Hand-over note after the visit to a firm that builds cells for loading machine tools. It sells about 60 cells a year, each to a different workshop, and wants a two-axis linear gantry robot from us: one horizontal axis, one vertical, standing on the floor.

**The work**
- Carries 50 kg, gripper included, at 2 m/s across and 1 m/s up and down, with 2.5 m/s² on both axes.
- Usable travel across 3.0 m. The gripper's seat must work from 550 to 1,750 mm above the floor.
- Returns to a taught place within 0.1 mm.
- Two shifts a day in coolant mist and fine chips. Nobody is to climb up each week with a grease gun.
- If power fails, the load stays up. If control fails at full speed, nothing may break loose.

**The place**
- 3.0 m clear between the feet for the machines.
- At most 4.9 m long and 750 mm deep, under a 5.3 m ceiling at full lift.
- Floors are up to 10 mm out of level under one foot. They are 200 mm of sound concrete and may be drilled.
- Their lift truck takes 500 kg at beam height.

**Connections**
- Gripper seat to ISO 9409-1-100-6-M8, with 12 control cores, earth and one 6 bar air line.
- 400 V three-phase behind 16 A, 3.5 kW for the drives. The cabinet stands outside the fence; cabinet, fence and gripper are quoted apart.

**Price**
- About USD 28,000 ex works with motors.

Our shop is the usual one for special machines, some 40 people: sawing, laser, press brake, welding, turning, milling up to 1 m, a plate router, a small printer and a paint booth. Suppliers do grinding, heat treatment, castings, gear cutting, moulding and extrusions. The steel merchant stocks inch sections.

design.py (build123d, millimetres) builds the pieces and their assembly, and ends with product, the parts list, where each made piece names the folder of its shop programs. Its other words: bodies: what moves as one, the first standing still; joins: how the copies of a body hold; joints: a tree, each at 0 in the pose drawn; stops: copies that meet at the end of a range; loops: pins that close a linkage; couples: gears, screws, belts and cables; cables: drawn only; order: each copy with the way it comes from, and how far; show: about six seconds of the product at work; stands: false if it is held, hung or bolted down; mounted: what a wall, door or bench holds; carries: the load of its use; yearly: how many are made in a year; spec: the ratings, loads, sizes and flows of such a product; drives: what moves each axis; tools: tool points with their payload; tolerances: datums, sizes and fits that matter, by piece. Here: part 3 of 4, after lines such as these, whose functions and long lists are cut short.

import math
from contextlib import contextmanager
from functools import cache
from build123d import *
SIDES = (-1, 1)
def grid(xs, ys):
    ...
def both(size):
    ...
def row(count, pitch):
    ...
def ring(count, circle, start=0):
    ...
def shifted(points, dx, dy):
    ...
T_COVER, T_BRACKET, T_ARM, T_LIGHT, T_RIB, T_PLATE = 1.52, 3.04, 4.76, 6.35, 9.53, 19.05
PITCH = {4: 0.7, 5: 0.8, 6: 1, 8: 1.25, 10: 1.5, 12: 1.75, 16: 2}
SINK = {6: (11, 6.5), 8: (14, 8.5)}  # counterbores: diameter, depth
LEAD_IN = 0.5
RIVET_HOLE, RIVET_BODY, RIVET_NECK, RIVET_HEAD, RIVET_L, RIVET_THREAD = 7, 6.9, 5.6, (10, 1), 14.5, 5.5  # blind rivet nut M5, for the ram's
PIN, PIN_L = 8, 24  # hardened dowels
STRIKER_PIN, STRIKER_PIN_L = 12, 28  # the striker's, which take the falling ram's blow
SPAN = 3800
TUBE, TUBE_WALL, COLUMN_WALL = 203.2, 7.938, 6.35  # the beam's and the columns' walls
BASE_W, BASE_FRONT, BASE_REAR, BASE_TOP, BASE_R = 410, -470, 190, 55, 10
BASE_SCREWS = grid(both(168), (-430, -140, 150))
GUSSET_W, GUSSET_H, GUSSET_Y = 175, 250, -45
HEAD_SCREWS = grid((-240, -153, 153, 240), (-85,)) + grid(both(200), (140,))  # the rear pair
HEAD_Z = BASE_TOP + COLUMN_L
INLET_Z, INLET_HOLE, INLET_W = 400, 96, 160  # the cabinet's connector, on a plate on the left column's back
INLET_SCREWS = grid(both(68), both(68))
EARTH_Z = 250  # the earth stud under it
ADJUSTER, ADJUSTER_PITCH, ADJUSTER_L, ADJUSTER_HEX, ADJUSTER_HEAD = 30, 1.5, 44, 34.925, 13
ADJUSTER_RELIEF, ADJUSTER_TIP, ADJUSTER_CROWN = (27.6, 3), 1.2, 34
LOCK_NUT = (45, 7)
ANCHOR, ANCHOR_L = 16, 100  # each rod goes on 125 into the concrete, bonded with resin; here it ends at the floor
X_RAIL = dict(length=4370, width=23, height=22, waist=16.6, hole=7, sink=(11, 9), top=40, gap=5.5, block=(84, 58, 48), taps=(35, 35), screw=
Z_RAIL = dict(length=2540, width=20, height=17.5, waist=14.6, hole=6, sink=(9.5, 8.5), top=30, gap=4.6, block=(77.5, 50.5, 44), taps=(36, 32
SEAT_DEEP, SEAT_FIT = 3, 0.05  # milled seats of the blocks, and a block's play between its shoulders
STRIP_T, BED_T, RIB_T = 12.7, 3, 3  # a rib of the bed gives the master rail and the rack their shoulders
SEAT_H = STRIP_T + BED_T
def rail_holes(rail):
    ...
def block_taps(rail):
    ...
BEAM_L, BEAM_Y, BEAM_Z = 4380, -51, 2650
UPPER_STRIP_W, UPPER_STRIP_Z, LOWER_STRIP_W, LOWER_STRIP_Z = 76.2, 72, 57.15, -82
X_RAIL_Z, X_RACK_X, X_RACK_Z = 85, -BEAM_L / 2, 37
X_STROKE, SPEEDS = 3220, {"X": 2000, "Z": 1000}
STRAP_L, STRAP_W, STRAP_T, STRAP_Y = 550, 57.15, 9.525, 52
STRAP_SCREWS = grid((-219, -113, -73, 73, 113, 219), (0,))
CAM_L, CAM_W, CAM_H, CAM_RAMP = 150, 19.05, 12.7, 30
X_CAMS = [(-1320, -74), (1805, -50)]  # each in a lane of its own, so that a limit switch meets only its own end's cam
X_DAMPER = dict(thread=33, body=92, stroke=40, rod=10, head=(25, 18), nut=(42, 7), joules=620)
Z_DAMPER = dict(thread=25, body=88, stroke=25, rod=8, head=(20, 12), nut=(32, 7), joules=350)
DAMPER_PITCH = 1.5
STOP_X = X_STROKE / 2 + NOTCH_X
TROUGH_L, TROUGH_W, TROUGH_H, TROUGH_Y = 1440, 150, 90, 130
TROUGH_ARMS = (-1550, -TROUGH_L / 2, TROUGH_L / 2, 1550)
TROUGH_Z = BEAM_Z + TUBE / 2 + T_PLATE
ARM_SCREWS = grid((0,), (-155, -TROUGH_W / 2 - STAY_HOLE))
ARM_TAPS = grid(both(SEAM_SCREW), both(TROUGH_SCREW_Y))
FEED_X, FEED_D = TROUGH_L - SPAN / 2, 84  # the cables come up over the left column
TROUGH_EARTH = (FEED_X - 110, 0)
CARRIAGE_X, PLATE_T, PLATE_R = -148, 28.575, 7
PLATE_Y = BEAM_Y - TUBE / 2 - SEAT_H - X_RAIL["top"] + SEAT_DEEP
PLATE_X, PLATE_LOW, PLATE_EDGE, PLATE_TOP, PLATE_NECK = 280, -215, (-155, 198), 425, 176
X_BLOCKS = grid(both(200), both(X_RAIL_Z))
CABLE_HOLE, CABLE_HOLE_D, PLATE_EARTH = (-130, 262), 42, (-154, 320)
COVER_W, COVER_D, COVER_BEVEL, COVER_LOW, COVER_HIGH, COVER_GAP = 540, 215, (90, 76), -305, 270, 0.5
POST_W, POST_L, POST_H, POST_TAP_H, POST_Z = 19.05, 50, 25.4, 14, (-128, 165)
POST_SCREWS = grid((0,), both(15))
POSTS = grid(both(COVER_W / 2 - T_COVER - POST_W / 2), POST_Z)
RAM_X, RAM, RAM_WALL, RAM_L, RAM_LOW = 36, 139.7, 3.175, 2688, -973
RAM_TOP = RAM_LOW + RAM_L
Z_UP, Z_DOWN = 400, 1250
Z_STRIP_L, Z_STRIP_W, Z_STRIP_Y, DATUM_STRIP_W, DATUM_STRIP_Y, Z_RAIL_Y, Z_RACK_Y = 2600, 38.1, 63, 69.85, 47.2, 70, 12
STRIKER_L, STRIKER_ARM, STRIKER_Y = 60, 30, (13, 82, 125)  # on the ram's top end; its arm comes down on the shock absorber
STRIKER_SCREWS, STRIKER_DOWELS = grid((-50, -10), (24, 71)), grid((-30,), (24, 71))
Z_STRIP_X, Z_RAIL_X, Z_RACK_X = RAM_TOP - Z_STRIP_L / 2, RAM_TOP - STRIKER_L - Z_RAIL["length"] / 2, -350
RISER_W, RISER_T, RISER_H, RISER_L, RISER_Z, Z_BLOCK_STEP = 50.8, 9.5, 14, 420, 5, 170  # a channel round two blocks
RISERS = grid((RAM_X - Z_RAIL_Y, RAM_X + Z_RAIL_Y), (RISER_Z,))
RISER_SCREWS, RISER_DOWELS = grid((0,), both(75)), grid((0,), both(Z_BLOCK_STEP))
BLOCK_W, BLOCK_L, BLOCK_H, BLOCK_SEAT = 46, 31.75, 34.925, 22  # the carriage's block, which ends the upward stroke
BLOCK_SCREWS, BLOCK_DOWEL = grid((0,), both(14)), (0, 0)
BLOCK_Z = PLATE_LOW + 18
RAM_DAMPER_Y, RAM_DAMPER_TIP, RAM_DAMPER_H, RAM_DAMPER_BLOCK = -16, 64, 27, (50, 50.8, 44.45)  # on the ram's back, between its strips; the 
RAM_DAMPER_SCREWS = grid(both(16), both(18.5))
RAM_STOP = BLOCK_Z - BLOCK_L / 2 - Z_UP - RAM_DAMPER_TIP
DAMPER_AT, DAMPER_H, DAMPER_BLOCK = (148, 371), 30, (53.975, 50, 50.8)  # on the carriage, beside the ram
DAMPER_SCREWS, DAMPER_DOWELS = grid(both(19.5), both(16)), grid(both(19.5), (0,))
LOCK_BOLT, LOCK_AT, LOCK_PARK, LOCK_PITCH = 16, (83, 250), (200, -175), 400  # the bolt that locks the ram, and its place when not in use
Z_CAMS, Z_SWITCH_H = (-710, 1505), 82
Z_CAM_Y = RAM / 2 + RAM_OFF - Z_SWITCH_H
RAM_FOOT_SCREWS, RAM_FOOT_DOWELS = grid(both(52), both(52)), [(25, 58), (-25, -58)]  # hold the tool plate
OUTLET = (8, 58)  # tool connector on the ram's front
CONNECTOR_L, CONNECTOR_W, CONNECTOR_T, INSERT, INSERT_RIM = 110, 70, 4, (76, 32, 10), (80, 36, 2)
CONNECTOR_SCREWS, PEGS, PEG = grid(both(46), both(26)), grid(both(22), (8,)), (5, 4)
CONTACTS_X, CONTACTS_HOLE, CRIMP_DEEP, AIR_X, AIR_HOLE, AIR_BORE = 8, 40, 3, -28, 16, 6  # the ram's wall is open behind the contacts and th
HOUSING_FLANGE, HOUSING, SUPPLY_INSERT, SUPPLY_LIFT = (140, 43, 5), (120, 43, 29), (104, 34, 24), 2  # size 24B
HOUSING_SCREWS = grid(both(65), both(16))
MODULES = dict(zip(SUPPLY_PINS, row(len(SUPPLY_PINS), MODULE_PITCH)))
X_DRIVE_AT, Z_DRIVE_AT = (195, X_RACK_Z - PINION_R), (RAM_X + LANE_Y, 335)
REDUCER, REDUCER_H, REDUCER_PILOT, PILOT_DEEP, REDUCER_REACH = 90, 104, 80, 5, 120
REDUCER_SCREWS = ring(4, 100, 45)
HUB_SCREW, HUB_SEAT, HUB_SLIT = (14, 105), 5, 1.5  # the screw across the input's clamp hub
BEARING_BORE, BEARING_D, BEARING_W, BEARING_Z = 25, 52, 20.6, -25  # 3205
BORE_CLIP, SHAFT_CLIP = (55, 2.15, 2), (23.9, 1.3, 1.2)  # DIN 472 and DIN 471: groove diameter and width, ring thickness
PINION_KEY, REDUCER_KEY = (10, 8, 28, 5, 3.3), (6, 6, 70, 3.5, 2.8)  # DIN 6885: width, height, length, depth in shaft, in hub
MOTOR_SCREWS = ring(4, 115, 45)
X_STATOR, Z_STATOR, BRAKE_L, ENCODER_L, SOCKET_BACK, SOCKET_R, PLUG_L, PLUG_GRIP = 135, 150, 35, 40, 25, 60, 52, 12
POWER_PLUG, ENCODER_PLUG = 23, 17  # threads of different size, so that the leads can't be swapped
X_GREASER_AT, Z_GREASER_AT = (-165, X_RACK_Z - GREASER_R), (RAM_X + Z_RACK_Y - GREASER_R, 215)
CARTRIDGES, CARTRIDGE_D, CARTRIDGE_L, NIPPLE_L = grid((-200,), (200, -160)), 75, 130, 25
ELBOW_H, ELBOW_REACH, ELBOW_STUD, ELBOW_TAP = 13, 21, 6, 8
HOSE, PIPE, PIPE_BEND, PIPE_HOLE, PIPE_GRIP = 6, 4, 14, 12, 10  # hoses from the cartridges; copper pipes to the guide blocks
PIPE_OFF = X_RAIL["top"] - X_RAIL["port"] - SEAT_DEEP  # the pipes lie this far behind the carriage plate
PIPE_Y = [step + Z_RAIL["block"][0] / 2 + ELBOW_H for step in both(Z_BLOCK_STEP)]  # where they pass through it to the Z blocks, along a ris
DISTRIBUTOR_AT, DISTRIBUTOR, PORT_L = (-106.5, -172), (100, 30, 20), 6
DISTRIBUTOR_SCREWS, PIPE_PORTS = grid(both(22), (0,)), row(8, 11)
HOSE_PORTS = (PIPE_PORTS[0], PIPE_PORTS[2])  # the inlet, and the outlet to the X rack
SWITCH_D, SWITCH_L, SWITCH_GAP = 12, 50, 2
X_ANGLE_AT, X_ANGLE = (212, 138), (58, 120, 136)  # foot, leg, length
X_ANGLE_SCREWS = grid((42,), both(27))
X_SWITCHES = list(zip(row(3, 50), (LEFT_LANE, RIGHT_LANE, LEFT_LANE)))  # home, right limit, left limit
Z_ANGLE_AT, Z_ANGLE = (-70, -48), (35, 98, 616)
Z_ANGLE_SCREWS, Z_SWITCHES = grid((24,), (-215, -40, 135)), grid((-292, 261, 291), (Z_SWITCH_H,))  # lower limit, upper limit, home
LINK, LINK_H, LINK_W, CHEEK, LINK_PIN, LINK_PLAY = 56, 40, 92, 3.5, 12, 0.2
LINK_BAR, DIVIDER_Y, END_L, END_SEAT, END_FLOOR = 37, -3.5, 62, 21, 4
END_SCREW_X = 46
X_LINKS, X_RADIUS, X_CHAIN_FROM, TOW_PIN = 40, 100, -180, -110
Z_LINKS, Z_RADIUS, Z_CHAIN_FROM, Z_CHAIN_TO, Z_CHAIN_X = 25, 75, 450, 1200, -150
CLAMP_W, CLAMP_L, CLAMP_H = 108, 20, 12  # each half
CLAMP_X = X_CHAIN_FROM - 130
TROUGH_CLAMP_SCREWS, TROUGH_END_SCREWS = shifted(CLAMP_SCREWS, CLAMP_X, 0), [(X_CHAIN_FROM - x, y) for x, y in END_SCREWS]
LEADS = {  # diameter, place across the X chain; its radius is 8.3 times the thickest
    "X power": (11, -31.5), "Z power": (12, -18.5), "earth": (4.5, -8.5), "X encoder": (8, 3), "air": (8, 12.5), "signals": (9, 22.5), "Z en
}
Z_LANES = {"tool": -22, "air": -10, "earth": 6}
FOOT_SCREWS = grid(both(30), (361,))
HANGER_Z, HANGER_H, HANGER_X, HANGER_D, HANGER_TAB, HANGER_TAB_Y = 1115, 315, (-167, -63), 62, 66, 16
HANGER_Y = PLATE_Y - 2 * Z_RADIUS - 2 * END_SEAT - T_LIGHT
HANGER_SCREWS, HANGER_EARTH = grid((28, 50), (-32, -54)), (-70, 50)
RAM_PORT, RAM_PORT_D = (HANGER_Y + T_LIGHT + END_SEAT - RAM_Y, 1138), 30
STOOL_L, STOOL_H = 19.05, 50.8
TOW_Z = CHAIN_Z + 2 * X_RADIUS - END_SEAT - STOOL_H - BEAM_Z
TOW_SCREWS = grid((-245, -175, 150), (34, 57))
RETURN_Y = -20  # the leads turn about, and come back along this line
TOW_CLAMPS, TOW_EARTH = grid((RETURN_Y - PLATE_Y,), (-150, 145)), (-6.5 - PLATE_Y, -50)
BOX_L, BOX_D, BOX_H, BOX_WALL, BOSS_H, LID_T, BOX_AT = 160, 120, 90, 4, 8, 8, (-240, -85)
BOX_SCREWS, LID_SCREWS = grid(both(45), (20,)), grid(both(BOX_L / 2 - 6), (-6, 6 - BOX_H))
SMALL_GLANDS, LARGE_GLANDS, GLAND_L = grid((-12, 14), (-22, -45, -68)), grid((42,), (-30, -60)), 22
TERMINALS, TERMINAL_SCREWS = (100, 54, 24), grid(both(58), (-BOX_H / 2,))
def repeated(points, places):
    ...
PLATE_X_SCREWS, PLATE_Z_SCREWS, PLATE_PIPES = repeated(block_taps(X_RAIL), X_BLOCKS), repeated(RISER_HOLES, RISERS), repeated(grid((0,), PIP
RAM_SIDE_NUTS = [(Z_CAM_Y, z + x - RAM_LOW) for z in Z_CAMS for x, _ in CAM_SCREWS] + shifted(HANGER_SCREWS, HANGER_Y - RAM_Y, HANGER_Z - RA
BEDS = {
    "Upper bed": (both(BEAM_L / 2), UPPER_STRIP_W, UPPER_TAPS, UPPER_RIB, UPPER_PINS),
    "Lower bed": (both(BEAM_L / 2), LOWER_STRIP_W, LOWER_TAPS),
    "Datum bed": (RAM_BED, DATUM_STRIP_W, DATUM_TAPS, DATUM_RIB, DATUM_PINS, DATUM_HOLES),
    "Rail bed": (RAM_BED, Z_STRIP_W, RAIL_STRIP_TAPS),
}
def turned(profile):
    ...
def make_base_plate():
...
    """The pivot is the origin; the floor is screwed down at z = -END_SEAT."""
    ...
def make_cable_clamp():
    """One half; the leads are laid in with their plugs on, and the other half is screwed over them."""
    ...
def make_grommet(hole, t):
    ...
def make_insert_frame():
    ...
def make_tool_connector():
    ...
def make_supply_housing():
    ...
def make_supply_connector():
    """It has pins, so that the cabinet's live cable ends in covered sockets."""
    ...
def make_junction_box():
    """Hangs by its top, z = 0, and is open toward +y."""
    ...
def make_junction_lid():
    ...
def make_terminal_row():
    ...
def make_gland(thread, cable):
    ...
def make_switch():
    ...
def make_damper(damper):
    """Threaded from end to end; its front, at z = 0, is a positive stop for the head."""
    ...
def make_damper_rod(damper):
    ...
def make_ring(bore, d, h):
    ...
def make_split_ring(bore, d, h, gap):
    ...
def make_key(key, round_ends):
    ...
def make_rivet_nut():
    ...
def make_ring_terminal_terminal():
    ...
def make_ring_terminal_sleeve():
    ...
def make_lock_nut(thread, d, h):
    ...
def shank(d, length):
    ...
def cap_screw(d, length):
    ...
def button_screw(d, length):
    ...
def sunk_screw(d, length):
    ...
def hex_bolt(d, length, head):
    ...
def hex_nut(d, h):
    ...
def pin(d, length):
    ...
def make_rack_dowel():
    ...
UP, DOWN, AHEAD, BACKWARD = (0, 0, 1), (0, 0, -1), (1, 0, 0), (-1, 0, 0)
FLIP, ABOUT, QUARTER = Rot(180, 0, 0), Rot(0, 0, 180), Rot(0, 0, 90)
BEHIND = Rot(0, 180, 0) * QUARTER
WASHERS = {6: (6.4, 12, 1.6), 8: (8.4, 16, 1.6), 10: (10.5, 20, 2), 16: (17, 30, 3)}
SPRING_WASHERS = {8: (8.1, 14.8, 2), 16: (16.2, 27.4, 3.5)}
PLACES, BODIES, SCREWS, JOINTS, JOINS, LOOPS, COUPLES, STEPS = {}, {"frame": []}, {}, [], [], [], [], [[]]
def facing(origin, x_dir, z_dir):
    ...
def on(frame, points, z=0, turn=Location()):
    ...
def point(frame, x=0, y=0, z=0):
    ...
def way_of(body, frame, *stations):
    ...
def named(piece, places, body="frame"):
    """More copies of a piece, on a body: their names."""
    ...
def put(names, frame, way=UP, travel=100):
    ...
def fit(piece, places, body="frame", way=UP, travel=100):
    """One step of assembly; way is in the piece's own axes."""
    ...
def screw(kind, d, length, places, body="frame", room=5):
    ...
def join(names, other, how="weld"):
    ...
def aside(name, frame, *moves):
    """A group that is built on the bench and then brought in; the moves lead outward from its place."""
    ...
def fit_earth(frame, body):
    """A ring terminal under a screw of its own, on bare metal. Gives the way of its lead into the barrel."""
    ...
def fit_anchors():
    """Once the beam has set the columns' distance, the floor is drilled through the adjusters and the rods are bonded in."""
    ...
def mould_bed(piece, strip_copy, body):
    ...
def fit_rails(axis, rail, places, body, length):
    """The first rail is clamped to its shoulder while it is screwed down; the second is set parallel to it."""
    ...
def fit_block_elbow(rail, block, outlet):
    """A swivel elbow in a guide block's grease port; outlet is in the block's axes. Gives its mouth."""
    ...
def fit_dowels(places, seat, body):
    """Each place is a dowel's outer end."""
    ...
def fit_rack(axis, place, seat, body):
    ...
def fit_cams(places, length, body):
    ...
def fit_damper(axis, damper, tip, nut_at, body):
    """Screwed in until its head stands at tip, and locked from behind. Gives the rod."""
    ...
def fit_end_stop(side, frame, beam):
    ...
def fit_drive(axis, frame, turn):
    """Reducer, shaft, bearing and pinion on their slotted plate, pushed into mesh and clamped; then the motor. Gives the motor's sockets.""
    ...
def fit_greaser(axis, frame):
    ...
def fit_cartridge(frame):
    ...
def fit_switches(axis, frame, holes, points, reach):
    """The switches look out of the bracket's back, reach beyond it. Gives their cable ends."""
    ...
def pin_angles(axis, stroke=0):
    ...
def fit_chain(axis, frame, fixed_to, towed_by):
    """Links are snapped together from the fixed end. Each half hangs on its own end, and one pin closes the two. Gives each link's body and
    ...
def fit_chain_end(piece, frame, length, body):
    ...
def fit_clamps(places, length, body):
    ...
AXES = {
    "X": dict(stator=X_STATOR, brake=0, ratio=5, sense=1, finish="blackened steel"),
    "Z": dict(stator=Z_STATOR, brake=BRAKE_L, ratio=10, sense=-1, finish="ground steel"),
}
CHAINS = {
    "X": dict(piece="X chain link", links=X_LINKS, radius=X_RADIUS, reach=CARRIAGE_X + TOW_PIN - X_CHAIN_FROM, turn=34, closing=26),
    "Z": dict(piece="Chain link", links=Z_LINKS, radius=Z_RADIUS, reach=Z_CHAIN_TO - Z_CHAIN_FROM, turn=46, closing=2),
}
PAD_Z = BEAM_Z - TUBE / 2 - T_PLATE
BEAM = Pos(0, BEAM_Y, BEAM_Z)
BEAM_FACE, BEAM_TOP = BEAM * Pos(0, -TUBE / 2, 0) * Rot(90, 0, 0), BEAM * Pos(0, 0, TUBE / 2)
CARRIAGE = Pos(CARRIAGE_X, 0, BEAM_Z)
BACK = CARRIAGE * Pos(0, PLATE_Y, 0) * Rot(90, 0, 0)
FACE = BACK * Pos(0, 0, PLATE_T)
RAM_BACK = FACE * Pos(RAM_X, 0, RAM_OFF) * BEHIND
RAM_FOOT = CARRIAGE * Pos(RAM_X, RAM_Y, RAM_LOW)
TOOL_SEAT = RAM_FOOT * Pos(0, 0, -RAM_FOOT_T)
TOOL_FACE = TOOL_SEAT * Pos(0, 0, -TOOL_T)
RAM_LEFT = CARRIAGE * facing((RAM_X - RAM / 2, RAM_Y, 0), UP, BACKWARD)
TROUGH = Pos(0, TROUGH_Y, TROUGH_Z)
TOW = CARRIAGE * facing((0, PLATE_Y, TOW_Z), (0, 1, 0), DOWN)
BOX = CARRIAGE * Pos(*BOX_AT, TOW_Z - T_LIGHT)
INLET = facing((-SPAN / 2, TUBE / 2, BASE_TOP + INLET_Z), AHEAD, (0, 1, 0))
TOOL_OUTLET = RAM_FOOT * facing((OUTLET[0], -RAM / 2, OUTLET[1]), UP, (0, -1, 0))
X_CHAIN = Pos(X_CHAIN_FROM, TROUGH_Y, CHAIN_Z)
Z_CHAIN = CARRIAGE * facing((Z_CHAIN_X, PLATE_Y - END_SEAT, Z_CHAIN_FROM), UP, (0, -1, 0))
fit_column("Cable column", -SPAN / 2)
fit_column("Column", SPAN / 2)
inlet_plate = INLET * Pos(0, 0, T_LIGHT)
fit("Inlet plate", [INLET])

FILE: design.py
screw("Button screw", 5, 12, on(inlet_plate, INLET_SCREWS))
put(named("Supply housing", [inlet_plate]) + named("Supply connector", [inlet_plate * Pos(0, 0, SUPPLY_LIFT)]), INLET)
screw("Cap screw", 4, 10, on(inlet_plate, HOUSING_SCREWS, HOUSING_FLANGE[2]))
column_earth = fit_earth(INLET * Pos(0, INLET_Z - EARTH_Z, 0) * Rot(0, 0, -90), "frame")

# Beam, with its rails and racks
x_rails = on(BEAM_FACE, grid((0,), (X_RAIL_Z, -X_RAIL_Z)), SEAT_H)
x_stops = {side: BEAM_FACE * turn * Pos(STOP_X, 0) for side, turn in (("left", ABOUT), ("right", Location()))}
with aside("beam", BEAM, (0, 0, 150)):
    (beam,) = fit("Beam", [BEAM])
    for side in SIDES:
        join(fit("Beam end", [BEAM * facing((side * BEAM_L / 2, 0, 0), UP, (side, 0, 0))]), beam)
    join(fit("Beam pad", on(Location(), grid(both(SPAN / 2), (0,)), PAD_Z), way=DOWN), beam)
    join(fit("Stop seat", list(x_stops.values())), beam)
    upper_strip, lower_strip = join(fit("Upper strip", [BEAM_FACE * Pos(0, UPPER_STRIP_Z)]) + fit("Lower strip", [BEAM_FACE * Pos(0, LOWER_STRIP_Z)]), beam)
    mould_bed("Upper bed", upper_strip, "frame")
    mould_bed("Lower bed", lower_strip, "frame")
head_screws, z = repeated(HEAD_SCREWS, grid(both(SPAN / 2), (0,))), PAD_Z - ADJUSTER_L - ADJUSTER_HEAD
fit("Washer M16", on(Location(), head_screws, z, FLIP), travel=GUSSET_H + 50)
fit("Spring washer M16", on(Location(), head_screws, z - WASHERS[16][2], FLIP), travel=GUSSET_H + 50)
screw("Hex bolt", 16, 80, on(Location(), head_screws, z - WASHERS[16][2] - SPRING_WASHERS[16][2], FLIP), room=GUSSET_H)
fit_anchors()
fit_rails("X", X_RAIL, x_rails, "frame", 25)
x_blocks = {(x, z): BACK * Pos(x, z, SEAT_DEEP - X_RAIL["top"]) * (ABOUT if x > 0 else Location()) for x, z in X_BLOCKS}  # their grease ports look inward
put(named("X guide block", list(x_blocks.values()), "carriage"), BEAM, AHEAD, X_RAIL["length"])
x_mouths = [fit_block_elbow(X_RAIL, block, (0, math.copysign(1, x), 0)) for (x, _), block in x_blocks.items()]
fit_rack("X", BEAM_FACE * Pos(X_RACK_X, X_RACK_Z, SEAT_H), upper_strip, "frame")
x_rods = [fit_end_stop(side, frame, beam) for side, frame in x_stops.items()]
straps = on(BEAM_TOP, grid(both(SPAN / 2), (STRAP_Y,)))
fit("Top strap", straps)
strap_screws = [p for strap in straps for p in on(strap, STRAP_SCREWS, STRAP_T)]
fit("Washer M8", strap_screws)
screw("Cap screw", 8, 20, [p * Pos(0, 0, WASHERS[8][2]) for p in strap_screws])
fit_cams(on(BEAM_TOP, X_CAMS), 20, "frame")

# Trough
arms = on(TROUGH, grid(TROUGH_ARMS, (0,)), -T_PLATE)
fit("Trough arm", arms)
fit("Trough stay", [arm * Pos(0, -TROUGH_W / 2, T_PLATE) * Rot(0, 0, -90) for arm in arms])
screw("Cap screw", 8, 30, [arm * Pos(*at, z) for arm in arms for at, z in zip(ARM_SCREWS, (T_PLATE, T_PLATE + T_BRACKET))])
for piece, x in zip(("Feed trough", "Trough", "Trough"), row(3, TROUGH_L)):
    fit(piece, [TROUGH * Pos(x, 0)])
screw("Button screw", 6, 16, [p for arm in arms for p in on(arm, ARM_TAPS, T_PLATE + T_COVER)])
feed = TROUGH * Pos(-TROUGH_L, 0)
fit("Trough grommet", [feed * Pos(FEED_X, 0)], travel=20)
trough_earth = fit_earth(feed * Pos(*TROUGH_EARTH, T_COVER), "frame")
fit("Nut M8", on(feed, [TROUGH_EARTH], 0, FLIP), travel=15)
fit_clamps([length * Pos(CLAMP_X, 0, T_COVER) for length in (feed, TROUGH)], 35, "frame")
fit_chain_end("Chain fixed end", X_CHAIN * ABOUT, 12, "frame")
fit("Nut M6", on(feed, TROUGH_CLAMP_SCREWS, 0, FLIP) + on(TROUGH, TROUGH_CLAMP_SCREWS + TROUGH_END_SCREWS, 0, FLIP), travel=15)

# Carriage, with the X drive
(carriage_plate,) = fit("Carriage plate", [BACK], "carriage")
screw("Cap screw", 6, 25, on(FACE, PLATE_X_SCREWS, -SINK[6][1]), "carriage")
risers = on(FACE, RISERS, -SEAT_DEEP)
fit_dowels([p for riser in risers for p in on(riser, RISER_DOWELS, RISER_T - LEAD_IN)] + on(FACE * Pos(*DAMPER_AT), DAMPER_DOWELS, PIN_L / 2), carriage_plate, "carriage")
fit("Riser", risers, "carriage")
screw("Cap screw", 6, 25, [p for riser in risers for p in on(riser, RISER_SCREWS, RISER_T)], "carriage")
z_mouths = []
for k, block in enumerate(p for riser in risers for p in on(riser, grid((0,), both(Z_BLOCK_STEP)), RISER_T + Z_RAIL["top"], BEHIND)):
    with aside(f"Z block {k + 1}", FACE, (0, 0, 60)):
        fit("Z guide block", [block], "carriage")
        z_mouths.append(fit_block_elbow(Z_RAIL, block, UP))
screw("Cap screw", 5, 40, on(BACK, PLATE_Z_SCREWS, 0, FLIP), "carriage")
lower_block = FACE * Pos(Z_DRIVE_AT[0], BLOCK_Z) * QUARTER
fit_dowels(on(lower_block, [BLOCK_DOWEL], PIN_L / 2), carriage_plate, "carriage")
(stop_block,) = fit("Stop block", [lower_block], "carriage")
screw("Cap screw", 8, 40, on(lower_block, BLOCK_SCREWS, BLOCK_SEAT), "carriage")
fit("Cover post", on(FACE, POSTS), "carriage")
screw("Cap screw", 5, 40, on(FACE, repeated(POST_SCREWS, POSTS), POST_H), "carriage")
distributor = BACK * Pos(*DISTRIBUTOR_AT) * FLIP
fit("Grease distributor", [distributor], "carriage")
screw("Cap screw", 5, 40, on(distributor, DISTRIBUTOR_SCREWS, DISTRIBUTOR[2]), "carriage")
plugs = fit_drive("X", FACE * Pos(*X_DRIVE_AT), Location())
x_elbow = fit_greaser("X", FACE * Pos(*X_GREASER_AT))
x_switches = fit_switches("X", BACK * Pos(*X_ANGLE_AT) * BEHIND, X_ANGLE_SCREWS, X_SWITCHES, X_ANGLE_AT[1] - TUBE / 2 - CAM_H - SWITCH_GAP)
plate_earth = fit_earth(FACE * Pos(*PLATE_EARTH) * QUARTER, "carriage")
screw("Hex bolt", LOCK_BOLT, 80, on(BACK, [LOCK_PARK], 0, FLIP), "carriage")  # in its other hole it pins the ram: from here until the Z drive is in, for transport, and for any work on that drive

# Ram: its rails are fed into the blocks from above
z_rails = on(RAM_BACK, grid((Z_RAIL_X,), (Z_RAIL_Y, -Z_RAIL_Y)), SEAT_H)
hanger, striker_place = CARRIAGE * Pos(RAM_X - RAM / 2 - RIVET_HEAD[1], HANGER_Y, HANGER_Z), RAM_BACK * Pos(RAM_TOP, 0, STRIP_T)
with aside("ram", CARRIAGE, (0, 0, PLATE_TOP - RAM_LOW + 50)):
    (ram,) = fit("Ram", [RAM_FOOT], "ram")
    (ram_foot,) = join(fit("Ram foot", [TOOL_SEAT], "ram", DOWN), ram)
    (datum_strip,) = join(fit("Datum strip", [RAM_BACK * Pos(Z_STRIP_X, DATUM_STRIP_Y)], "ram"), ram)
    (rail_strip,) = join(fit("Rail strip", [RAM_BACK * Pos(Z_STRIP_X, -Z_STRIP_Y)], "ram"), ram)
    (stop_pad,) = join(fit("Stop pad", [RAM_BACK * Pos(RAM_STOP, RAM_DAMPER_Y)], "ram"), ram)
    mould_bed("Datum bed", datum_strip, "ram")
    mould_bed("Rail bed", rail_strip, "ram")
    fit_rails("Z", Z_RAIL, z_rails, "ram", 20)
    fit_rack("Z", RAM_BACK * Pos(Z_RACK_X, Z_RACK_Y, SEAT_H), datum_strip, "ram")
    join(fit("Striker dowel", on(striker_place, STRIKER_DOWELS, -PIN_L / 2), "ram", travel=STRIKER_PIN_L + 10), datum_strip, "press")
    (striker,) = fit("Striker", [striker_place], "ram")
    screw("Cap screw", 8, 30, on(striker_place, STRIKER_SCREWS, T_PLATE), "ram")
    join(fit("Rivet nut", on(RAM_LEFT, [(z + RAM_LOW, y) for y, z in RAM_SIDE_NUTS]), "ram", travel=20), ram, "crimp")
    join(fit("Rivet nut", on(TOOL_OUTLET, CONNECTOR_SCREWS), "ram", travel=20), ram, "crimp")
    fit_cams(on(RAM_LEFT, grid(Z_CAMS, (Z_CAM_Y,)), RIVET_HEAD[1]), 30, "ram")
    fit("Tool connector", [TOOL_OUTLET], "ram")
    fit("Insert frame", [TOOL_OUTLET], "ram")
    screw("Button screw", 5, 20, on(TOOL_OUTLET, CONNECTOR_SCREWS, CONNECTOR_T), "ram")
    fit("Ram grommet", [RAM_LEFT * Pos(RAM_PORT[1], RAM_PORT[0], -RAM_WALL)], "ram", travel=20)
    fit("Chain hanger", [hanger], "ram", BACKWARD)
    screw("Button screw", 5, 25, on(hanger * Plane.YZ.location, HANGER_SCREWS, -T_LIGHT, FLIP), "ram")
    ram_earth = fit_earth(hanger * Pos(*HANGER_EARTH, T_LIGHT) * ABOUT, "ram")
    fit_dowels(on(TOOL_SEAT, RAM_FOOT_DOWELS, -PIN_L / 2, FLIP), ram_foot, "ram")
    fit("Tool plate", [TOOL_FACE], "ram", DOWN)
    screw("Cap screw", 8, 20, on(TOOL_FACE, RAM_FOOT_SCREWS, SINK[8][1], FLIP), "ram")
ram_block = RAM_BACK * Pos(RAM_STOP, RAM_DAMPER_Y, STRIP_T)
fit_dowels(on(ram_block, [BLOCK_DOWEL], PIN_L / 2), stop_pad, "ram")
fit("Ram damper block", [ram_block], "ram")
screw("Cap screw", 6, 55, on(ram_block, RAM_DAMPER_SCREWS, RAM_DAMPER_BLOCK[2]), "ram")
ram_rod = fit_damper("Z", Z_DAMPER, ram_block * facing((RAM_DAMPER_TIP, 0, RAM_DAMPER_H), UP, AHEAD), RAM_DAMPER_TIP + RAM_DAMPER_BLOCK[0] / 2, "ram")

# The Z drive, with its greasing set, shock absorber and switches
z_elbow = fit_greaser("Z", BACK * Pos(*Z_GREASER_AT) * BEHIND)
chain_foot = BACK * Pos(Z_CHAIN_X, 0, -T_LIGHT)
fit("Chain foot", [chain_foot], "carriage", DOWN)
screw("Cap screw", 6, 20, on(chain_foot, FOOT_SCREWS, 0, FLIP), "carriage")
fit("Tow arm", [TOW], "carriage", AHEAD, 30)
screw("Cap screw", 8, 25, on(TOW * Plane.YZ.location, TOW_SCREWS, T_LIGHT), "carriage", room=100)
plugs |= fit_drive("Z", BACK * Pos(*Z_DRIVE_AT) * BEHIND, ABOUT)
damper_block, damper_tip = FACE * Pos(*DAMPER_AT), RAM_TOP - STRIKER_ARM - Z_DOWN
with aside("Z damper", FACE, (0, 0, 250)):
    fit("Damper block", [damper_block], "carriage")
    z_rod = fit_damper("Z", Z_DAMPER, FACE * facing((DAMPER_AT[0], damper_tip, DAMPER_H), AHEAD, (0, 1, 0)), damper_tip - DAMPER_AT[1] + DAMPER_BLOCK[1] / 2, "carriage")
screw("Cap screw", 8, 70, on(damper_block, DAMPER_SCREWS, DAMPER_BLOCK[2]), "carriage")
z_nipple, x_nipple = (fit_cartridge(place) for place in on(FACE, CARTRIDGES, 0, Rot(0, 0, -90)))
z_switches = fit_switches("Z", FACE * Pos(*Z_ANGLE_AT) * ABOUT, Z_ANGLE_SCREWS, Z_SWITCHES, RAM_X - RAM / 2 - RIVET_HEAD[1] - CAM_H - SWITCH_GAP - Z_ANGLE_AT[0])

# Junction box, chains and cover
box_side, box_floor, box_lid = BOX * Plane.YZ.offset(BOX_L / 2).location, BOX * facing((0, BOX_WALL + BOSS_H - BOX_D / 2, -BOX_H / 2), AHEAD, (0, 1, 0)), BOX * Pos(0, BOX_D / 2) * Rot(90, 0, 0)
with aside("junction box", BOX, (0, 0, -10), (-200, 0, 0)):
    fit("Junction box", [BOX], "carriage")
    fit("Terminal row", [box_floor], "carriage", travel=BOX_D)
    screw("Cap screw", 4, 10, on(box_floor, [(x, 0) for x, _ in TERMINAL_SCREWS], 2), "carriage")
    fit("Gland M12", on(box_side, SMALL_GLANDS), "carriage", travel=20)
    fit("Gland M16", on(box_side, LARGE_GLANDS), "carriage", travel=20)
    fit("Junction box lid", [box_lid], "carriage", DOWN, 20)
    screw("Cap screw", 4, 16, on(box_lid, LID_SCREWS, -LID_T, FLIP), "carriage")
screw("Button screw", 6, 20, on(BOX, BOX_SCREWS, T_LIGHT), "carriage")
tow_earth = fit_earth(TOW * Pos(*TOW_EARTH) * FLIP * QUARTER, "carriage")
fit_clamps(on(TOW, TOW_CLAMPS, 0, FLIP * QUARTER), 30, "carriage")
for lead, plug in plugs.items():
    fit("Motor plug" if "power" in lead else "Encoder plug", [plug], "carriage", travel=20)
x_chain_end, z_chain_end = (frame * Pos(chain["reach"], 0, 2 * chain["radius"]) for frame, chain in zip((X_CHAIN, Z_CHAIN), CHAINS.values()))
fit("Chain stool", [x_chain_end * Pos(-END_SCREW_X, 0, -END_SEAT - STOOL_H)], "carriage")
fit_chain_end("Chain moving end", x_chain_end * ABOUT, 60, "carriage")
fit_chain_end("Chain fixed end", Z_CHAIN * ABOUT, 10, "carriage")
fit_chain_end("Chain moving end", z_chain_end * Rot(0, 180, 0), 10, "ram")
x_links, z_links = fit_chain("X", X_CHAIN, "frame", "carriage"), fit_chain("Z", Z_CHAIN, "carriage", "ram")
cover = CARRIAGE * Pos(0, PLATE_Y - PLATE_T - COVER_D, 0)
fit("Cover", [cover], "carriage", (0, -1, 0), COVER_D + 20)
for side in SIDES:
    screw("Button screw", 5, 12, [cover * facing((side * COVER_W / 2, COVER_D - POST_TAP_H, z), UP, (side, 0, 0)) for z in POST_Z], "carriage")


# ---------------------------------------------------------------- cables
EAST, WEST, REAR, FRONT = AHEAD, BACKWARD, (0, 1, 0), (0, -1, 0)
LANE_Z = TOW_Z + CLAMP_H
PLATE_PORTS = dict(zip(("tool", "air", "hose", 2, 1, 0), shifted(ring(6, 22, 60), *CABLE_HOLE)))  # where each lead lies in the carriage plate's hole
EARTH_LEAD, EARTH_GREEN = LEADS["earth"][0], "#9ab520 plastic"


def leaving(frame, deep):
    return way_of("carriage", frame, ((0, 0, -deep), UP), ((0, 0, 8), UP))


def entering(frame, straight=8, deep=0):
    return way_of("carriage", frame, ((0, 0, straight), DOWN), ((0, 0, -deep), DOWN))


def from_terminals(gland, k):
    """From the k-th terminal out through a gland."""
    _, y, z = (BOX.inverse() * gland).position
    terminal = (TERMINALS[0] * (0.4 - 0.1 * k), BOX_WALL + BOSS_H + TERMINALS[2] - BOX_D / 2, z if abs(z + BOX_H / 2) < TERMINALS[1] / 2 else -BOX_H / 2)
    return way_of("carriage", BOX, (terminal, (1, 1, 0)), ((BOX_L / 2 - 12, y, z), EAST)) + leaving(gland, GLAND_L)


def backward(route):
    return [[body, at, [-v for v in way]] for body, at, way in reversed(route)]


def on_carriage(*stations):
    return way_of("carriage", CARRIAGE, *stations)


def through_plate(lead, way):
    x, z = PLATE_PORTS[lead]
    stations = [((x, PLATE_Y + 3, z), way), ((x, PLATE_Y - PLATE_T - 3, z), way)]
    return on_carriage(*(stations if way == FRONT else stations[::-1]))


def through_chain(links, across):
    return [station for body, place in links for station in way_of(body, place, ((LINK / 2, across, 0), AHEAD))]


def up_the_column(x, z, rise, port):
    """From the back of the supply connector up to a place in the feed trough's floor."""
    z += BASE_TOP + INLET_Z
    return way_of(
        "frame", Pos(-SPAN / 2, 0, 0),
        ((x, TUBE / 2 + T_LIGHT + SUPPLY_LIFT, z), FRONT), ((x, 80, z), FRONT), ((*rise, z + 70), UP), ((rise[0], rise[1] + 50, HEAD_Z - 200), UP), ((rise[0], rise[1] + 50, PAD_Z), UP),
        ((port[0], TROUGH_Y + port[1], TROUGH_Z - 8), UP),
    )


def supply_route(lead):
    """From the connector up the column, along the trough and through the X chain."""
    a, low = LEADS[lead][1], CLAMP_H - END_SEAT
    arch = way_of("frame", feed, ((FEED_X + 35, a, 35), EAST))
    clamps = [((CLAMP_X - X_CHAIN_FROM + x + dx, a, low), EAST) for x in (-TROUGH_L, 0) for dx in both(CLAMP_L / 2)]
    along = way_of("frame", X_CHAIN, *clamps, ((-END_L / 2, a, 0), EAST))
    leave = way_of("carriage", x_chain_end, ((-END_L, a, 0), WEST))
    return up_the_column(MODULES[lead], 0, (2 * a, 22), (-8, a)) + arch + along + through_chain(x_links, a) + leave


def lane(lead):
    return RETURN_Y - LEADS[lead][1]


def through_clamp(lead, k):
    return on_carriage(*(((TOW_CLAMPS[k][1] + dx, lane(lead), LANE_Z), EAST) for dx in both(CLAMP_L / 2)))


def turning_back(lead):
    """Half a turn down from the chain's end onto the tow arm, and through its first clamp."""
    x, r, drop = TOW_PIN - END_L, (TROUGH_Y + LEADS[lead][1] - lane(lead)) / 2, STOOL_H + END_SEAT - CLAMP_H
    return on_carriage(((x - r, lane(lead) + r, LANE_Z + drop / 2), (0, -r, -drop / 2)), ((x, lane(lead), LANE_Z), EAST)) + through_clamp(lead, 0)


def into_plug(lead, straight):
    return entering(plugs[lead] * Pos(0, 0, PLUG_L), straight, PLUG_GRIP)


def up_the_z_chain(lead):
    x = Z_CHAIN_X - Z_LANES[lead]
    return on_carriage(((x, PLATE_Y - 37, 380), UP), ((x, PLATE_Y - END_SEAT, Z_CHAIN_FROM - 5), UP)) + through_chain(z_links, Z_LANES[lead])


def tool_route(lead, stagger, outlet):
    """Through the carriage plate and the Z chain, into the ram and down to its place on the tool connector."""
    x, port_y, port_z, z = Z_CHAIN_X - Z_LANES[lead] - RAM_X, RAM_PORT[0], RAM_PORT[1] - RAM_LOW + stagger, OUTLET[1] + outlet
    ram_way = way_of(
        "ram", RAM_FOOT,
        ((x, port_y, port_z + 40), DOWN), ((x + 40, port_y, port_z), EAST), ((-RAM / 2 - 5, port_y, port_z), EAST), ((-RAM / 2 + 10, port_y, port_z), EAST),
        ((2 * stagger - 15, port_y, port_z - 50), DOWN), ((OUTLET[0], -15 - 2 * stagger, z + 45), DOWN), ((OUTLET[0], 10 - RAM / 2, z), FRONT), ((OUTLET[0], -RAM / 2 - CRIMP_DEEP, z), FRONT),
    )
    return through_plate(lead, FRONT) + on_carriage(((PLATE_PORTS[lead][0], PLATE_Y - 66, 308), UP)) + up_the_z_chain(lead) + ram_way


def cable(d, route, finish="black rubber"):
    return {"d": d, "finish": finish, "through": route}


def grease_pipe(port, mouth, *corners):
    """From a port of the distributor over the carriage plate's back, from corner to corner, into a block's elbow; its clips are not drawn"""
    start = (DISTRIBUTOR_AT[0] + port, DISTRIBUTOR_AT[1] + DISTRIBUTOR[1] / 2 + PORT_L - PIPE_GRIP)
    points = [Vector(x, z, -PIPE_OFF) for x, z in (start, *corners)] + [Vector(point(BACK.inverse() * mouth, z=-PIPE_GRIP))]
    ways = [(b - a).normalized() for a, b in zip(points, points[1:])]
    stations = [(points[0], ways[0])]
    for corner, before, after in zip(points[1:], ways, ways[1:]):
        leg = PIPE_BEND * math.tan(math.radians(before.get_angle(after)) / 2)
        stations += [(corner - before * leg, before), (corner + after * leg, after)]
    return cable(PIPE, way_of("carriage", BACK, *stations, (points[-1], ways[-1])), "copper")


def pipe_corners(x, z, mouth):
    """Up from a port at x to the level z, across, and on to an elbow."""
    end_x, end_z, end_off = point(BACK.inverse() * mouth)
    if z is None:
        return []
    if end_off < 0:
        return [(x, z), (end_x, z if end_x > x else z + 25)]
    if abs(end_z - z) > 2 * PIPE_BEND:
        return [(x, z), (end_x, z), (end_x, end_z)]
    return [(x, z), *([(end_x - 50, z), (end_x - 25, end_z)] if z != end_z else []), (end_x, end_z)]


def hose_port(k):
    return distributor * facing((HOSE_PORTS[k], DISTRIBUTOR[1] / 2 + PORT_L, PIPE_OFF), AHEAD, (0, 1, 0))


small_glands, large_glands = on(box_side, SMALL_GLANDS, GLAND_L), on(box_side, LARGE_GLANDS, GLAND_L)
LEAD_ENDS = {
    "X power": turning_back("X power") + through_clamp("X power", 1) + on_carriage(((212, -45, 268), (0, -3, -1))) + into_plug("X power", 20),
    "Z power": into_plug("Z power", 75),
    "earth": turning_back("earth") + tow_earth,
    "X encoder": turning_back("X encoder") + through_clamp("X encoder", 1) + into_plug("X encoder", 120),
    "air": turning_back("air") + on_carriage(((-100, lane("air"), LANE_Z), EAST), ((-68, -66, 277), FRONT), ((-100, -115, 276), (-1, -1, 0))) + tool_route("air", -5, AIR_X),
    "signals": turning_back("signals") + on_carriage(((-100, lane("signals"), 243), DOWN)) + backward(from_terminals(large_glands[1], 7)),
    "Z encoder": into_plug("Z encoder", 45),
}
CABLES = [cable(d, supply_route(lead) + LEAD_ENDS[lead], EARTH_GREEN if lead == "earth" else "black rubber") for lead, (d, _) in LEADS.items()]
CABLES.append(cable(LEADS["signals"][0], from_terminals(large_glands[0], 6) + on_carriage(((-94, -78, 251), (0, -4, 1))) + tool_route("tool", 5, CONTACTS_X)))
for k, (gland, switch) in enumerate(zip(small_glands[3:], x_switches[::-1])):
    (x, y, _), z = point(CARRIAGE.inverse() * switch), 212 - 8 * k
    CABLES.append(cable(5, from_terminals(gland, k + 3) + on_carriage(((0, -65, z), EAST), ((x - 30, y, z), EAST)) + entering(switch)))
for k, (gland, switch) in enumerate(zip(small_glands[:3], z_switches)):
    x, z = PLATE_PORTS[k][0] - 3, point(switch)[2] - BEAM_Z
    down = [((x, PLATE_Y - 65, 220), DOWN), ((x, PLATE_Y - 100, z + 35), DOWN)] if z < 0 else []
    CABLES.append(cable(5, from_terminals(gland, k) + on_carriage(((-108, -120, 247 - 22 * k), (0, -4, 1))) + through_plate(k, FRONT) + on_carriage(*down) + entering(switch, 2)))
CABLES += [
    cable(EARTH_LEAD, way_of("frame", inlet_plate, ((0, HOUSING[1] / 2, 10), (0, 1, 0)), ((0, INLET_W / 2, 6), (0, 1, 0))) + column_earth, EARTH_GREEN),
    cable(EARTH_LEAD, up_the_column(MODULES["earth"], 9, (-24, 36), (-28, -8.5)) + way_of("frame", feed, ((FEED_X - 48, -5, 14), WEST)) + trough_earth, EARTH_GREEN),
    cable(EARTH_LEAD, backward(plate_earth) + up_the_z_chain("earth") + way_of("ram", hanger, ((Z_CHAIN_X - Z_LANES["earth"] - point(CARRIAGE.inverse() * hanger)[0], T_LIGHT + END_SEAT, 55), DOWN)) + ram_earth, EARTH_GREEN),
    cable(HOSE, leaving(x_nipple, 15) + on_carriage(((-172, PLATE_Y - 38, -248), (3, 5, 0))) + entering(hose_port(0), deep=PIPE_GRIP), "blue plastic"),
    cable(HOSE, leaving(hose_port(1), PIPE_GRIP) + on_carriage(((-136, PLATE_Y - 26, -238), (-2, -5, 0)), ((-150, PLATE_Y - 58, -200), UP), ((-150, PLATE_Y - 58, -90), UP)) + entering(x_elbow, 20, 15), "blue plastic"),
    cable(HOSE, leaving(z_nipple, 15) + on_carriage(((-176, PLATE_Y - 82, 142), EAST), ((-152, PLATE_Y - 78, 168), UP), ((-148, PLATE_Y - 62, 232), UP)) + through_plate("hose", REAR) + on_carriage(((-141, PLATE_Y + 26, 238), DOWN), ((-113, PLATE_Y + 28, 210), EAST)) + entering(z_elbow, 20, 15), "blue plastic"),
]
PIPE_RUNS = [(x_mouths[0], None), (x_mouths[1], 15), (z_mouths[1], 138), (z_mouths[3], 126), (x_mouths[3], 30), (z_mouths[0], RISER_Z + PIPE_Y[0]), (z_mouths[2], -125), (x_mouths[2], -136)]  # each elbow, and its pipe's level
CABLES += [grease_pipe(port, mouth, *pipe_corners(DISTRIBUTOR_AT[0] + port, z, mouth)) for port, (mouth, z) in zip(PIPE_PORTS, PIPE_RUNS)]


# ---------------------------------------------------------------- show
def pose(x, z):
    """The two axes, and the pins of the chains that roll with them."""
    move = {"X": x, "Z": z}
    for axis, stroke in (("X", x), ("Z", z)):
        move |= {f"{axis} pin {k}": round(now - drawn, 4) for k, (now, drawn) in enumerate(zip(pin_angles(axis, stroke), pin_angles(axis))) if k != CHAINS[axis]["closing"]}
    return move


def load_cycle(stations, step=100):
    show = []
    for (x0, z0), (x1, z1) in zip(stations, stations[1:]):
        count = round(math.hypot(x1 - x0, z1 - z0) / step)
        seconds = max(abs(x1 - x0) / SPEEDS["X"], abs(z1 - z0) / SPEEDS["Z"]) / count
        show += [{"move": pose(x0 + (x1 - x0) * k / count, z0 + (z1 - z0) * k / count), "seconds": round(seconds, 3), "steady": True} for k in range(1, count + 1)]
    return show


def copies(piece, shape):
    return [place * shape for place in PLACES[piece]]


if __name__ == "__main__":
    assembly = Compound(children=[
        *copies("Base plate", make_base_plate()),  # Base plate
        *copies("Column", make_column()),  # Column
        *copies("Cable column", make_cable_column()),  # Cable column
        *copies("Inlet plate", make_inlet_plate()),  # Inlet plate
        *copies("Brace", make_brace()),  # Brace
        *copies("Rear rib", make_rear_rib()),  # Rear rib
        *copies("Head gusset", make_head_gusset()),  # Head gusset
        *copies("Head plate", make_head_plate()),  # Head plate

        *copies("Adjuster", make_adjuster()),  # Adjuster
        *copies("Levelling pad", make_levelling_pad()),  # Levelling pad
        *copies("Beam", make_beam()),  # Beam
        *copies("Beam end", make_beam_end()),  # Beam end
        *copies("Beam pad", make_beam_pad()),  # Beam pad
        *copies("Upper strip", make_upper_strip()),  # Upper strip
        *copies("Lower strip", make_lower_strip()),  # Lower strip
        *copies("Top strap", make_top_strap()),  # Top strap
        *copies("Cam", make_cam()),  # Cam
        *copies("Stop seat", make_stop_seat()),  # Stop seat
        *copies("Stop base", make_stop_base()),  # Stop base
        *copies("Stop face", make_stop_face()),  # Stop face
        *copies("Trough", make_trough()),  # Trough
        *copies("Feed trough", make_feed_trough()),  # Feed trough
        *copies("Trough arm", make_trough_arm()),  # Trough arm
        *copies("Trough stay", make_trough_stay()),  # Trough stay
        *copies("Carriage plate", make_carriage_plate()),  # Carriage plate
        *copies("Riser", make_riser()),  # Riser
        *copies("Stop block", make_stop_block()),  # Stop block
        *copies("Damper block", make_damper_block()),  # Damper block
        *copies("Drive plate", make_drive_plate()),  # Drive plate
        *copies("Push block", make_push_block()),  # Push block
        *copies("Bearing flange", make_bearing_flange()),  # Bearing flange
        *copies("Drive shaft", make_drive_shaft()),  # Drive shaft
        *copies("End washer", make_end_washer()),  # End washer
        *copies("Greaser holder", make_greaser_holder()),  # Greaser holder
        *copies("Cartridge bracket", make_cartridge_bracket()),  # Cartridge bracket
        *copies("X switch bracket", make_x_switch_bracket()),  # X switch bracket
        *copies("Z switch bracket", make_z_switch_bracket()),  # Z switch bracket
        *copies("Tow arm", make_tow_arm()),  # Tow arm
        *copies("Chain stool", make_chain_stool()),  # Chain stool
        *copies("Chain foot", make_chain_foot()),  # Chain foot
        *copies("Cover post", make_cover_post()),  # Cover post
        *copies("Cover", make_cover()),  # Cover
        *copies("Ram", make_ram()),  # Ram
        *copies("Rail strip", make_rail_strip()),  # Rail strip
        *copies("Datum strip", make_datum_strip()),  # Datum strip
        *copies("Striker", make_striker()),  # Striker
        *copies("Stop pad", make_stop_pad()),  # Stop pad
        *copies("Ram damper block", make_ram_damper_block()),  # Ram damper block
        *copies("Ram foot", make_ram_foot()),  # Ram foot
        *copies("Tool plate", make_tool_plate()),  # Tool plate
        *copies("Chain hanger", make_chain_hanger()),  # Chain hanger
        *copies("Upper bed", make_bed(*BEDS["Upper bed"])),  # Upper bed
        *copies("Lower bed", make_bed(*BEDS["Lower bed"])),  # Lower bed
        *copies("Datum bed", make_bed(*BEDS["Datum bed"])),  # Datum bed
        *copies("Rail bed", make_bed(*BEDS["Rail bed"])),  # Rail bed
        *copies("X rail", make_rail(X_RAIL)),  # X rail
        *copies("X rail caps", make_rail_caps(X_RAIL)),  # X rail caps
        *copies("X guide block", make_guide_block(X_RAIL)),  # X guide block
        *copies("Z rail", make_rail(Z_RAIL)),  # Z rail
        *copies("Z rail caps", make_rail_caps(Z_RAIL)),  # Z rail caps
        *copies("Z guide block", make_guide_block(Z_RAIL)),  # Z guide block
        *copies("X rack", make_rack_set("X")),  # X rack
        *copies("Z rack", make_rack_set("Z")),  # Z rack
        *copies("Pinion", make_pinion()),  # Pinion
        *copies("Greasing pinion", make_greasing_pinion()),  # Greasing pinion
        *copies("Greaser axle", make_greaser_axle()),  # Greaser axle
        *copies("Elbow", make_elbow(HOSE)),  # Elbow
        *copies("Block elbow", make_elbow(PIPE)),  # Block elbow
        *copies("Grease distributor", make_distributor()),  # Grease distributor
        *copies("Grease cartridge", make_cartridge()),  # Grease cartridge
        *copies("X reducer", make_reducer_housing()),  # X reducer
        *copies("X reducer output", make_reducer_output()),  # X reducer output
        *copies("X reducer input", make_reducer_input()),  # X reducer input
        *copies("Z reducer", make_reducer_housing()),  # Z reducer
        *copies("Z reducer output", make_reducer_output()),  # Z reducer output
        *copies("Z reducer input", make_reducer_input()),  # Z reducer input
        *copies("X motor", make_motor_stator(X_STATOR)),  # X motor
        *copies("X motor rotor", make_motor_rotor(X_STATOR, 0)),  # X motor rotor
        *copies("X motor encoder", make_encoder()),  # X motor encoder
        *copies("Z motor", make_motor_stator(Z_STATOR)),  # Z motor
        *copies("Z motor rotor", make_motor_rotor(Z_STATOR, BRAKE_L)),  # Z motor rotor
        *copies("Z motor brake", make_brake()),  # Z motor brake
        *copies("Z motor encoder", make_encoder()),  # Z motor encoder
        *copies("Motor plug", make_motor_plug(POWER_PLUG, LEADS["Z power"][0])),  # Motor plug
        *copies("Encoder plug", make_motor_plug(ENCODER_PLUG, LEADS["Z encoder"][0])),  # Encoder plug
        *copies("X chain link", make_chain_link()),  # X chain link
        *copies("Chain link", make_chain_link()),  # Chain link
        *copies("Chain fixed end", make_chain_end(False)),  # Chain fixed end
        *copies("Chain moving end", make_chain_end(True)),  # Chain moving end
        *copies("Cable clamp", make_cable_clamp()),  # Cable clamp
        *copies("Trough grommet", make_grommet(FEED_D, T_COVER)),  # Trough grommet
        *copies("Ram grommet", make_grommet(RAM_PORT_D, RAM_WALL)),  # Ram grommet
        *copies("Supply housing", make_supply_housing()),  # Supply housing
        *copies("Supply connector", make_supply_connector()),  # Supply connector
        *copies("Tool connector", make_tool_connector()),  # Tool connector
        *copies("Insert frame", make_insert_frame()),  # Insert frame
        *copies("Junction box", make_junction_box()),  # Junction box
        *copies("Junction box lid", make_junction_lid()),  # Junction box lid
        *copies("Terminal row", make_terminal_row()),  # Terminal row
        *copies("Gland M12", make_gland(12, 5)),  # Gland M12
        *copies("Gland M16", make_gland(16, 9)),  # Gland M16
        *copies("Proximity switch", make_switch()),  # Proximity switch
        *copies("X damper", make_damper(X_DAMPER)),  # X damper
        *copies("X damper rod", make_damper_rod(X_DAMPER)),  # X damper rod
        *copies("X damper nut", make_lock_nut(X_DAMPER["thread"], *X_DAMPER["nut"])),  # X damper nut
        *copies("Z damper", make_damper(Z_DAMPER)),  # Z damper
        *copies("Z damper rod", make_damper_rod(Z_DAMPER)),  # Z damper rod
        *copies("Z damper nut", make_lock_nut(Z_DAMPER["thread"], *Z_DAMPER["nut"])),  # Z damper nut
        *copies("Bearing inner ring", make_ring(BEARING_BORE, 33.6, BEARING_W)),  # Bearing inner ring
        *copies("Bearing outer ring", make_ring(34, BEARING_D, BEARING_W)),  # Bearing outer ring
        *copies("Bore circlip", make_split_ring(46, BORE_CLIP[0], BORE_CLIP[2], 8)),  # Bore circlip
        *copies("Shaft circlip", make_split_ring(SHAFT_CLIP[0], 30, SHAFT_CLIP[2], 4)),  # Shaft circlip
        *copies("Pinion key", make_key(PINION_KEY, False)),  # Pinion key
        *copies("Reducer key", make_key(REDUCER_KEY, True)),  # Reducer key
        *copies("Rack dowel", make_rack_dowel()),  # Rack dowel
        *copies("Dowel pin", pin(PIN, PIN_L)),  # Dowel pin
        *copies("Striker dowel", pin(STRIKER_PIN, STRIKER_PIN_L)),  # Striker dowel
        *copies("Anchor", turned([*shank(ANCHOR, ANCHOR_L), (ANCHOR / 2, 0), (0, 0)])),  # Anchor
        *copies("Lock nut", make_lock_nut(ADJUSTER, *LOCK_NUT)),  # Lock nut
        *copies("Nut M6", hex_nut(6, 5.2)),  # Nut M6
        *copies("Nut M8", hex_nut(8, 6.8)),  # Nut M8
        *copies("Rivet nut", make_rivet_nut()),  # Rivet nut
        *copies("Earth lug", make_ring_terminal_terminal()),  # Earth lug
        *copies("Earth lug sleeve", make_ring_terminal_sleeve()),  # Earth lug sleeve
        *copies("Nut M10", hex_nut(10, 8.4)),  # Nut M10
        *copies("Nut M12", hex_nut(12, 10.8)),  # Nut M12
        *copies("Nut M16", hex_nut(16, 14.8)),  # Nut M16
        *copies("Thin nut M12x1", hex_nut(12, 6)),  # Thin nut M12x1
        *copies("Washer M6", make_ring(*WASHERS[6])),  # Washer M6
        *copies("Washer M8", make_ring(*WASHERS[8])),  # Washer M8
        *copies("Washer M10", make_ring(*WASHERS[10])),  # Washer M10
        *copies("Washer M16", make_ring(*WASHERS[16])),  # Washer M16
        *copies("Spring washer M8", make_split_ring(*SPRING_WASHERS[8], 1)),  # Spring washer M8
        *copies("Spring washer M16", make_split_ring(*SPRING_WASHERS[16], 1)),  # Spring washer M16
        *copies("Cap screw M4x10", cap_screw(4, 10)),  # Cap screw M4x10
        *copies("Cap screw M4x16", cap_screw(4, 16)),  # Cap screw M4x16
        *copies("Cap screw M5x16", cap_screw(5, 16)),  # Cap screw M5x16
        *copies("Cap screw M5x20", cap_screw(5, 20)),  # Cap screw M5x20
        *copies("Cap screw M5x40", cap_screw(5, 40)),  # Cap screw M5x40
        *copies("Cap screw M6x16", cap_screw(6, 16)),  # Cap screw M6x16
        *copies("Cap screw M6x20", cap_screw(6, 20)),  # Cap screw M6x20
        *copies("Cap screw M6x25", cap_screw(6, 25)),  # Cap screw M6x25
        *copies("Cap screw M6x30", cap_screw(6, 30)),  # Cap screw M6x30
        *copies("Cap screw M6x35", cap_screw(6, 35)),  # Cap screw M6x35
        *copies("Cap screw M6x55", cap_screw(6, 55)),  # Cap screw M6x55
        *copies("Cap screw M8x16", cap_screw(8, 16)),  # Cap screw M8x16
        *copies("Cap screw M8x20", cap_screw(8, 20)),  # Cap screw M8x20
        *copies("Cap screw M8x25", cap_screw(8, 25)),  # Cap screw M8x25
        *copies("Cap screw M8x30", cap_screw(8, 30)),  # Cap screw M8x30
        *copies("Cap screw M8x35", cap_screw(8, 35)),  # Cap screw M8x35
        *copies("Cap screw M8x40", cap_screw(8, 40)),  # Cap screw M8x40
        *copies("Cap screw M8x70", cap_screw(8, 70)),  # Cap screw M8x70
        *copies("Cap screw M10x35", cap_screw(10, 35)),  # Cap screw M10x35
        *copies("Cap screw M10x40", cap_screw(10, 40)),  # Cap screw M10x40
        *copies("Button screw M5x12", button_screw(5, 12)),  # Button screw M5x12
        *copies("Button screw M5x20", button_screw(5, 20)),  # Button screw M5x20
        *copies("Button screw M5x25", button_screw(5, 25)),  # Button screw M5x25
        *copies("Button screw M6x10", button_screw(6, 10)),  # Button screw M6x10
        *copies("Button screw M6x12", button_screw(6, 12)),  # Button screw M6x12
        *copies("Button screw M6x16", button_screw(6, 16)),  # Button screw M6x16
        *copies("Button screw M6x20", button_screw(6, 20)),  # Button screw M6x20
        *copies("Button screw M6x60", button_screw(6, 60)),  # Button screw M6x60
        *copies("Countersunk screw M5x20", sunk_screw(5, 20)),  # Countersunk screw M5x20
        *copies("Countersunk screw M5x30", sunk_screw(5, 30)),  # Countersunk screw M5x30
        *copies("Countersunk screw M8x25", sunk_screw(8, 25)),  # Countersunk screw M8x25
        *copies("Hex bolt M16x80", hex_bolt(16, 80, 10)),  # Hex bolt M16x80
    ])


# ---------------------------------------------------------------- product
STEEL, SHEET, SHAFT_STEEL, ALUMINIUM = "mild steel S235", "steel DC01", "steel C45", "aluminium 6061-T6"
WHITE, GREY, DARK, BLACK, BLUE = "#eceee6 paint", "#d2d7d8 paint", "#3c3c38 paint", "black paint", "#1f28b4 paint"
RED, BLACKENED, ANODISED = "#6a1f22 plastic", "blackened steel", "#1e1e1e anodised"
MADE = [
    (STEEL, WHITE, ["Base plate", "Column", "Cable column", "Inlet plate", "Brace", "Rear rib", "Head gusset", "Head plate", "Beam", "Beam end", "Beam pad", "Top strap", "Ram", "Rail strip", "Datum strip", "Stop pad", "Ram foot", "Tool plate"]),
    (STEEL, DARK, ["Upper strip", "Lower strip", "Stop seat"]),
    (STEEL, BLACK, ["Stop base", "Stop face", "Trough arm", "Cartridge bracket", "X switch bracket", "Z switch bracket", "Tow arm", "Chain foot", "Chain hanger"]),
    (STEEL, BLACKENED, ["Cam", "Stop block", "Damper block", "Ram damper block", "Striker", "Push block", "Greaser holder", "Riser"]),
    (STEEL, GREY, ["Trough stay"]),
    (SHEET, GREY, ["Trough", "Feed trough"]),
    (SHEET, BLUE, ["Cover"]),
    (SHAFT_STEEL, BLACKENED, ["Adjuster", "Levelling pad", "Bearing flange", "Drive shaft", "End washer"]),
    (ALUMINIUM, ANODISED, ["Carriage plate", "Drive plate", "Cover post", "Chain stool"]),
]


def thread(male, d, start, end, pitch=None):
    return {"male": male, "d": d, "pitch": pitch or PITCH[d], "from": list(start), "to": list(end)}


def taps(points, d, depth, frame=Location(), pitch=None):
    return [thread(False, d, point(frame, x, y), point(frame, x, y, depth), pitch) for x, y in points]


def stud(d, start, end, pitch=None):
    return [thread(True, d, (0, 0, start), (0, 0, end), pitch)]


def bought(name, material, finish, grams, threads=(), **words):
    return {"bought": name, "material": material, "finish": finish, "grams": round(grams, 1), **({"threads": list(threads)} if threads else {}), **words}


def guide_pieces(axis, rail, size, rating, grams_a_mm, block_grams):
    name, caps = f"profile rail and carriage {size}, standard, {rail['length']} long, {rating} kN", len(rail_holes(rail))
    threads = taps(block_taps(rail), rail["screw"], rail["deep"], Pos(0, 0, rail["top"] - rail["deep"])) + taps([(0, 0)], 6, ELBOW_TAP, grease_port(rail).location)
    return {
        f"{axis} rail": bought(name, "bearing steel", AXES[axis]["finish"], grams_a_mm * rail["length"]),
        f"{axis} rail caps": bought(f"set of {caps} press-in caps for the holes of a size {size} rail", "acetal (POM)", "black plastic", 0.3 * caps),
        f"{axis} guide block": bought(name, "bearing steel", BLACKENED, block_grams, threads),
    }


def drive_pieces(axis, motor, stator_grams, rotor_grams):
    spec = AXES[axis]
    reducer = f"right-angle planetary reducer, frame 90, {spec['ratio']}:1, hollow shaft 22 with key, clamp hub 19, 100 N m continuous, 200 N m accelerating, 300 N m in an emergency stop"

    def socket(z, d):
        return [thread(True, d, (SOCKET_R, 0, z), (SOCKET_R + 10, 0, z), 1)]

    return {
        f"{axis} reducer": bought(reducer, "aluminium", BLUE, 2800, taps(REDUCER_SCREWS, 6, 13) + taps(MOTOR_SCREWS, 8, 20, REDUCER_AXIS.offset(REDUCER_REACH - 20).location)),
        f"{axis} reducer output": bought(reducer, "steel", "ground steel", 1500),
        f"{axis} reducer input": bought(reducer, "steel", "ground steel", 1200, taps([HUB_SCREW], 5, 12, Plane.XZ.offset(-12 - HUB_SLIT / 2).location)),
        f"{axis} motor": bought(motor, "aluminium", BLACK, stator_grams, socket(spec["stator"] - SOCKET_BACK, POWER_PLUG)),
        f"{axis} motor rotor": bought(motor, "steel", "ground steel", rotor_grams),
        f"{axis} motor encoder": bought(motor, "aluminium", "#4a4a4a paint", 400, socket(ENCODER_L / 2, ENCODER_PLUG)),
        **({f"{axis} motor brake": bought(motor, "steel", BLACK, 1600)} if spec["brake"] else {}),
    }


def damper_pieces(axis, damper, grams):
    d, (nut_d, nut_h) = damper["thread"], damper["nut"]
    name = f"hydraulic safety shock absorber M{d} x {DAMPER_PITCH}, stroke {damper['stroke']}, {damper['joules']} J, with spring return and positive stop"
    return {
        f"{axis} damper": bought(name, "steel", BLACKENED, 0.87 * grams, stud(d, 0, -damper["body"], DAMPER_PITCH)),
        f"{axis} damper rod": bought(name, "steel", "chrome", 0.13 * grams),
        f"{axis} damper nut": bought(f"slotted lock ring M{d} x {DAMPER_PITCH}", "steel", BLACKENED, 0.006 * (nut_d**2 - d**2) * nut_h, taps([(0, 0)], d, nut_h, pitch=DAMPER_PITCH)),
    }


PIECES = {name: {"folder": name.lower().replace(" ", "_"), "material": material, "finish": finish} for material, finish, names in MADE for name in names}
PIECES["Beam"]["inside"] = BLACKENED  # mill scale: no paint reaches it
PIECES["Adjuster"]["threads"] = stud(ADJUSTER, 0, ADJUSTER_L - ADJUSTER_RELIEF[1], ADJUSTER_PITCH)
PIECES["Base plate"]["threads"] = taps(BASE_SCREWS, ADJUSTER, T_PLATE, pitch=ADJUSTER_PITCH)
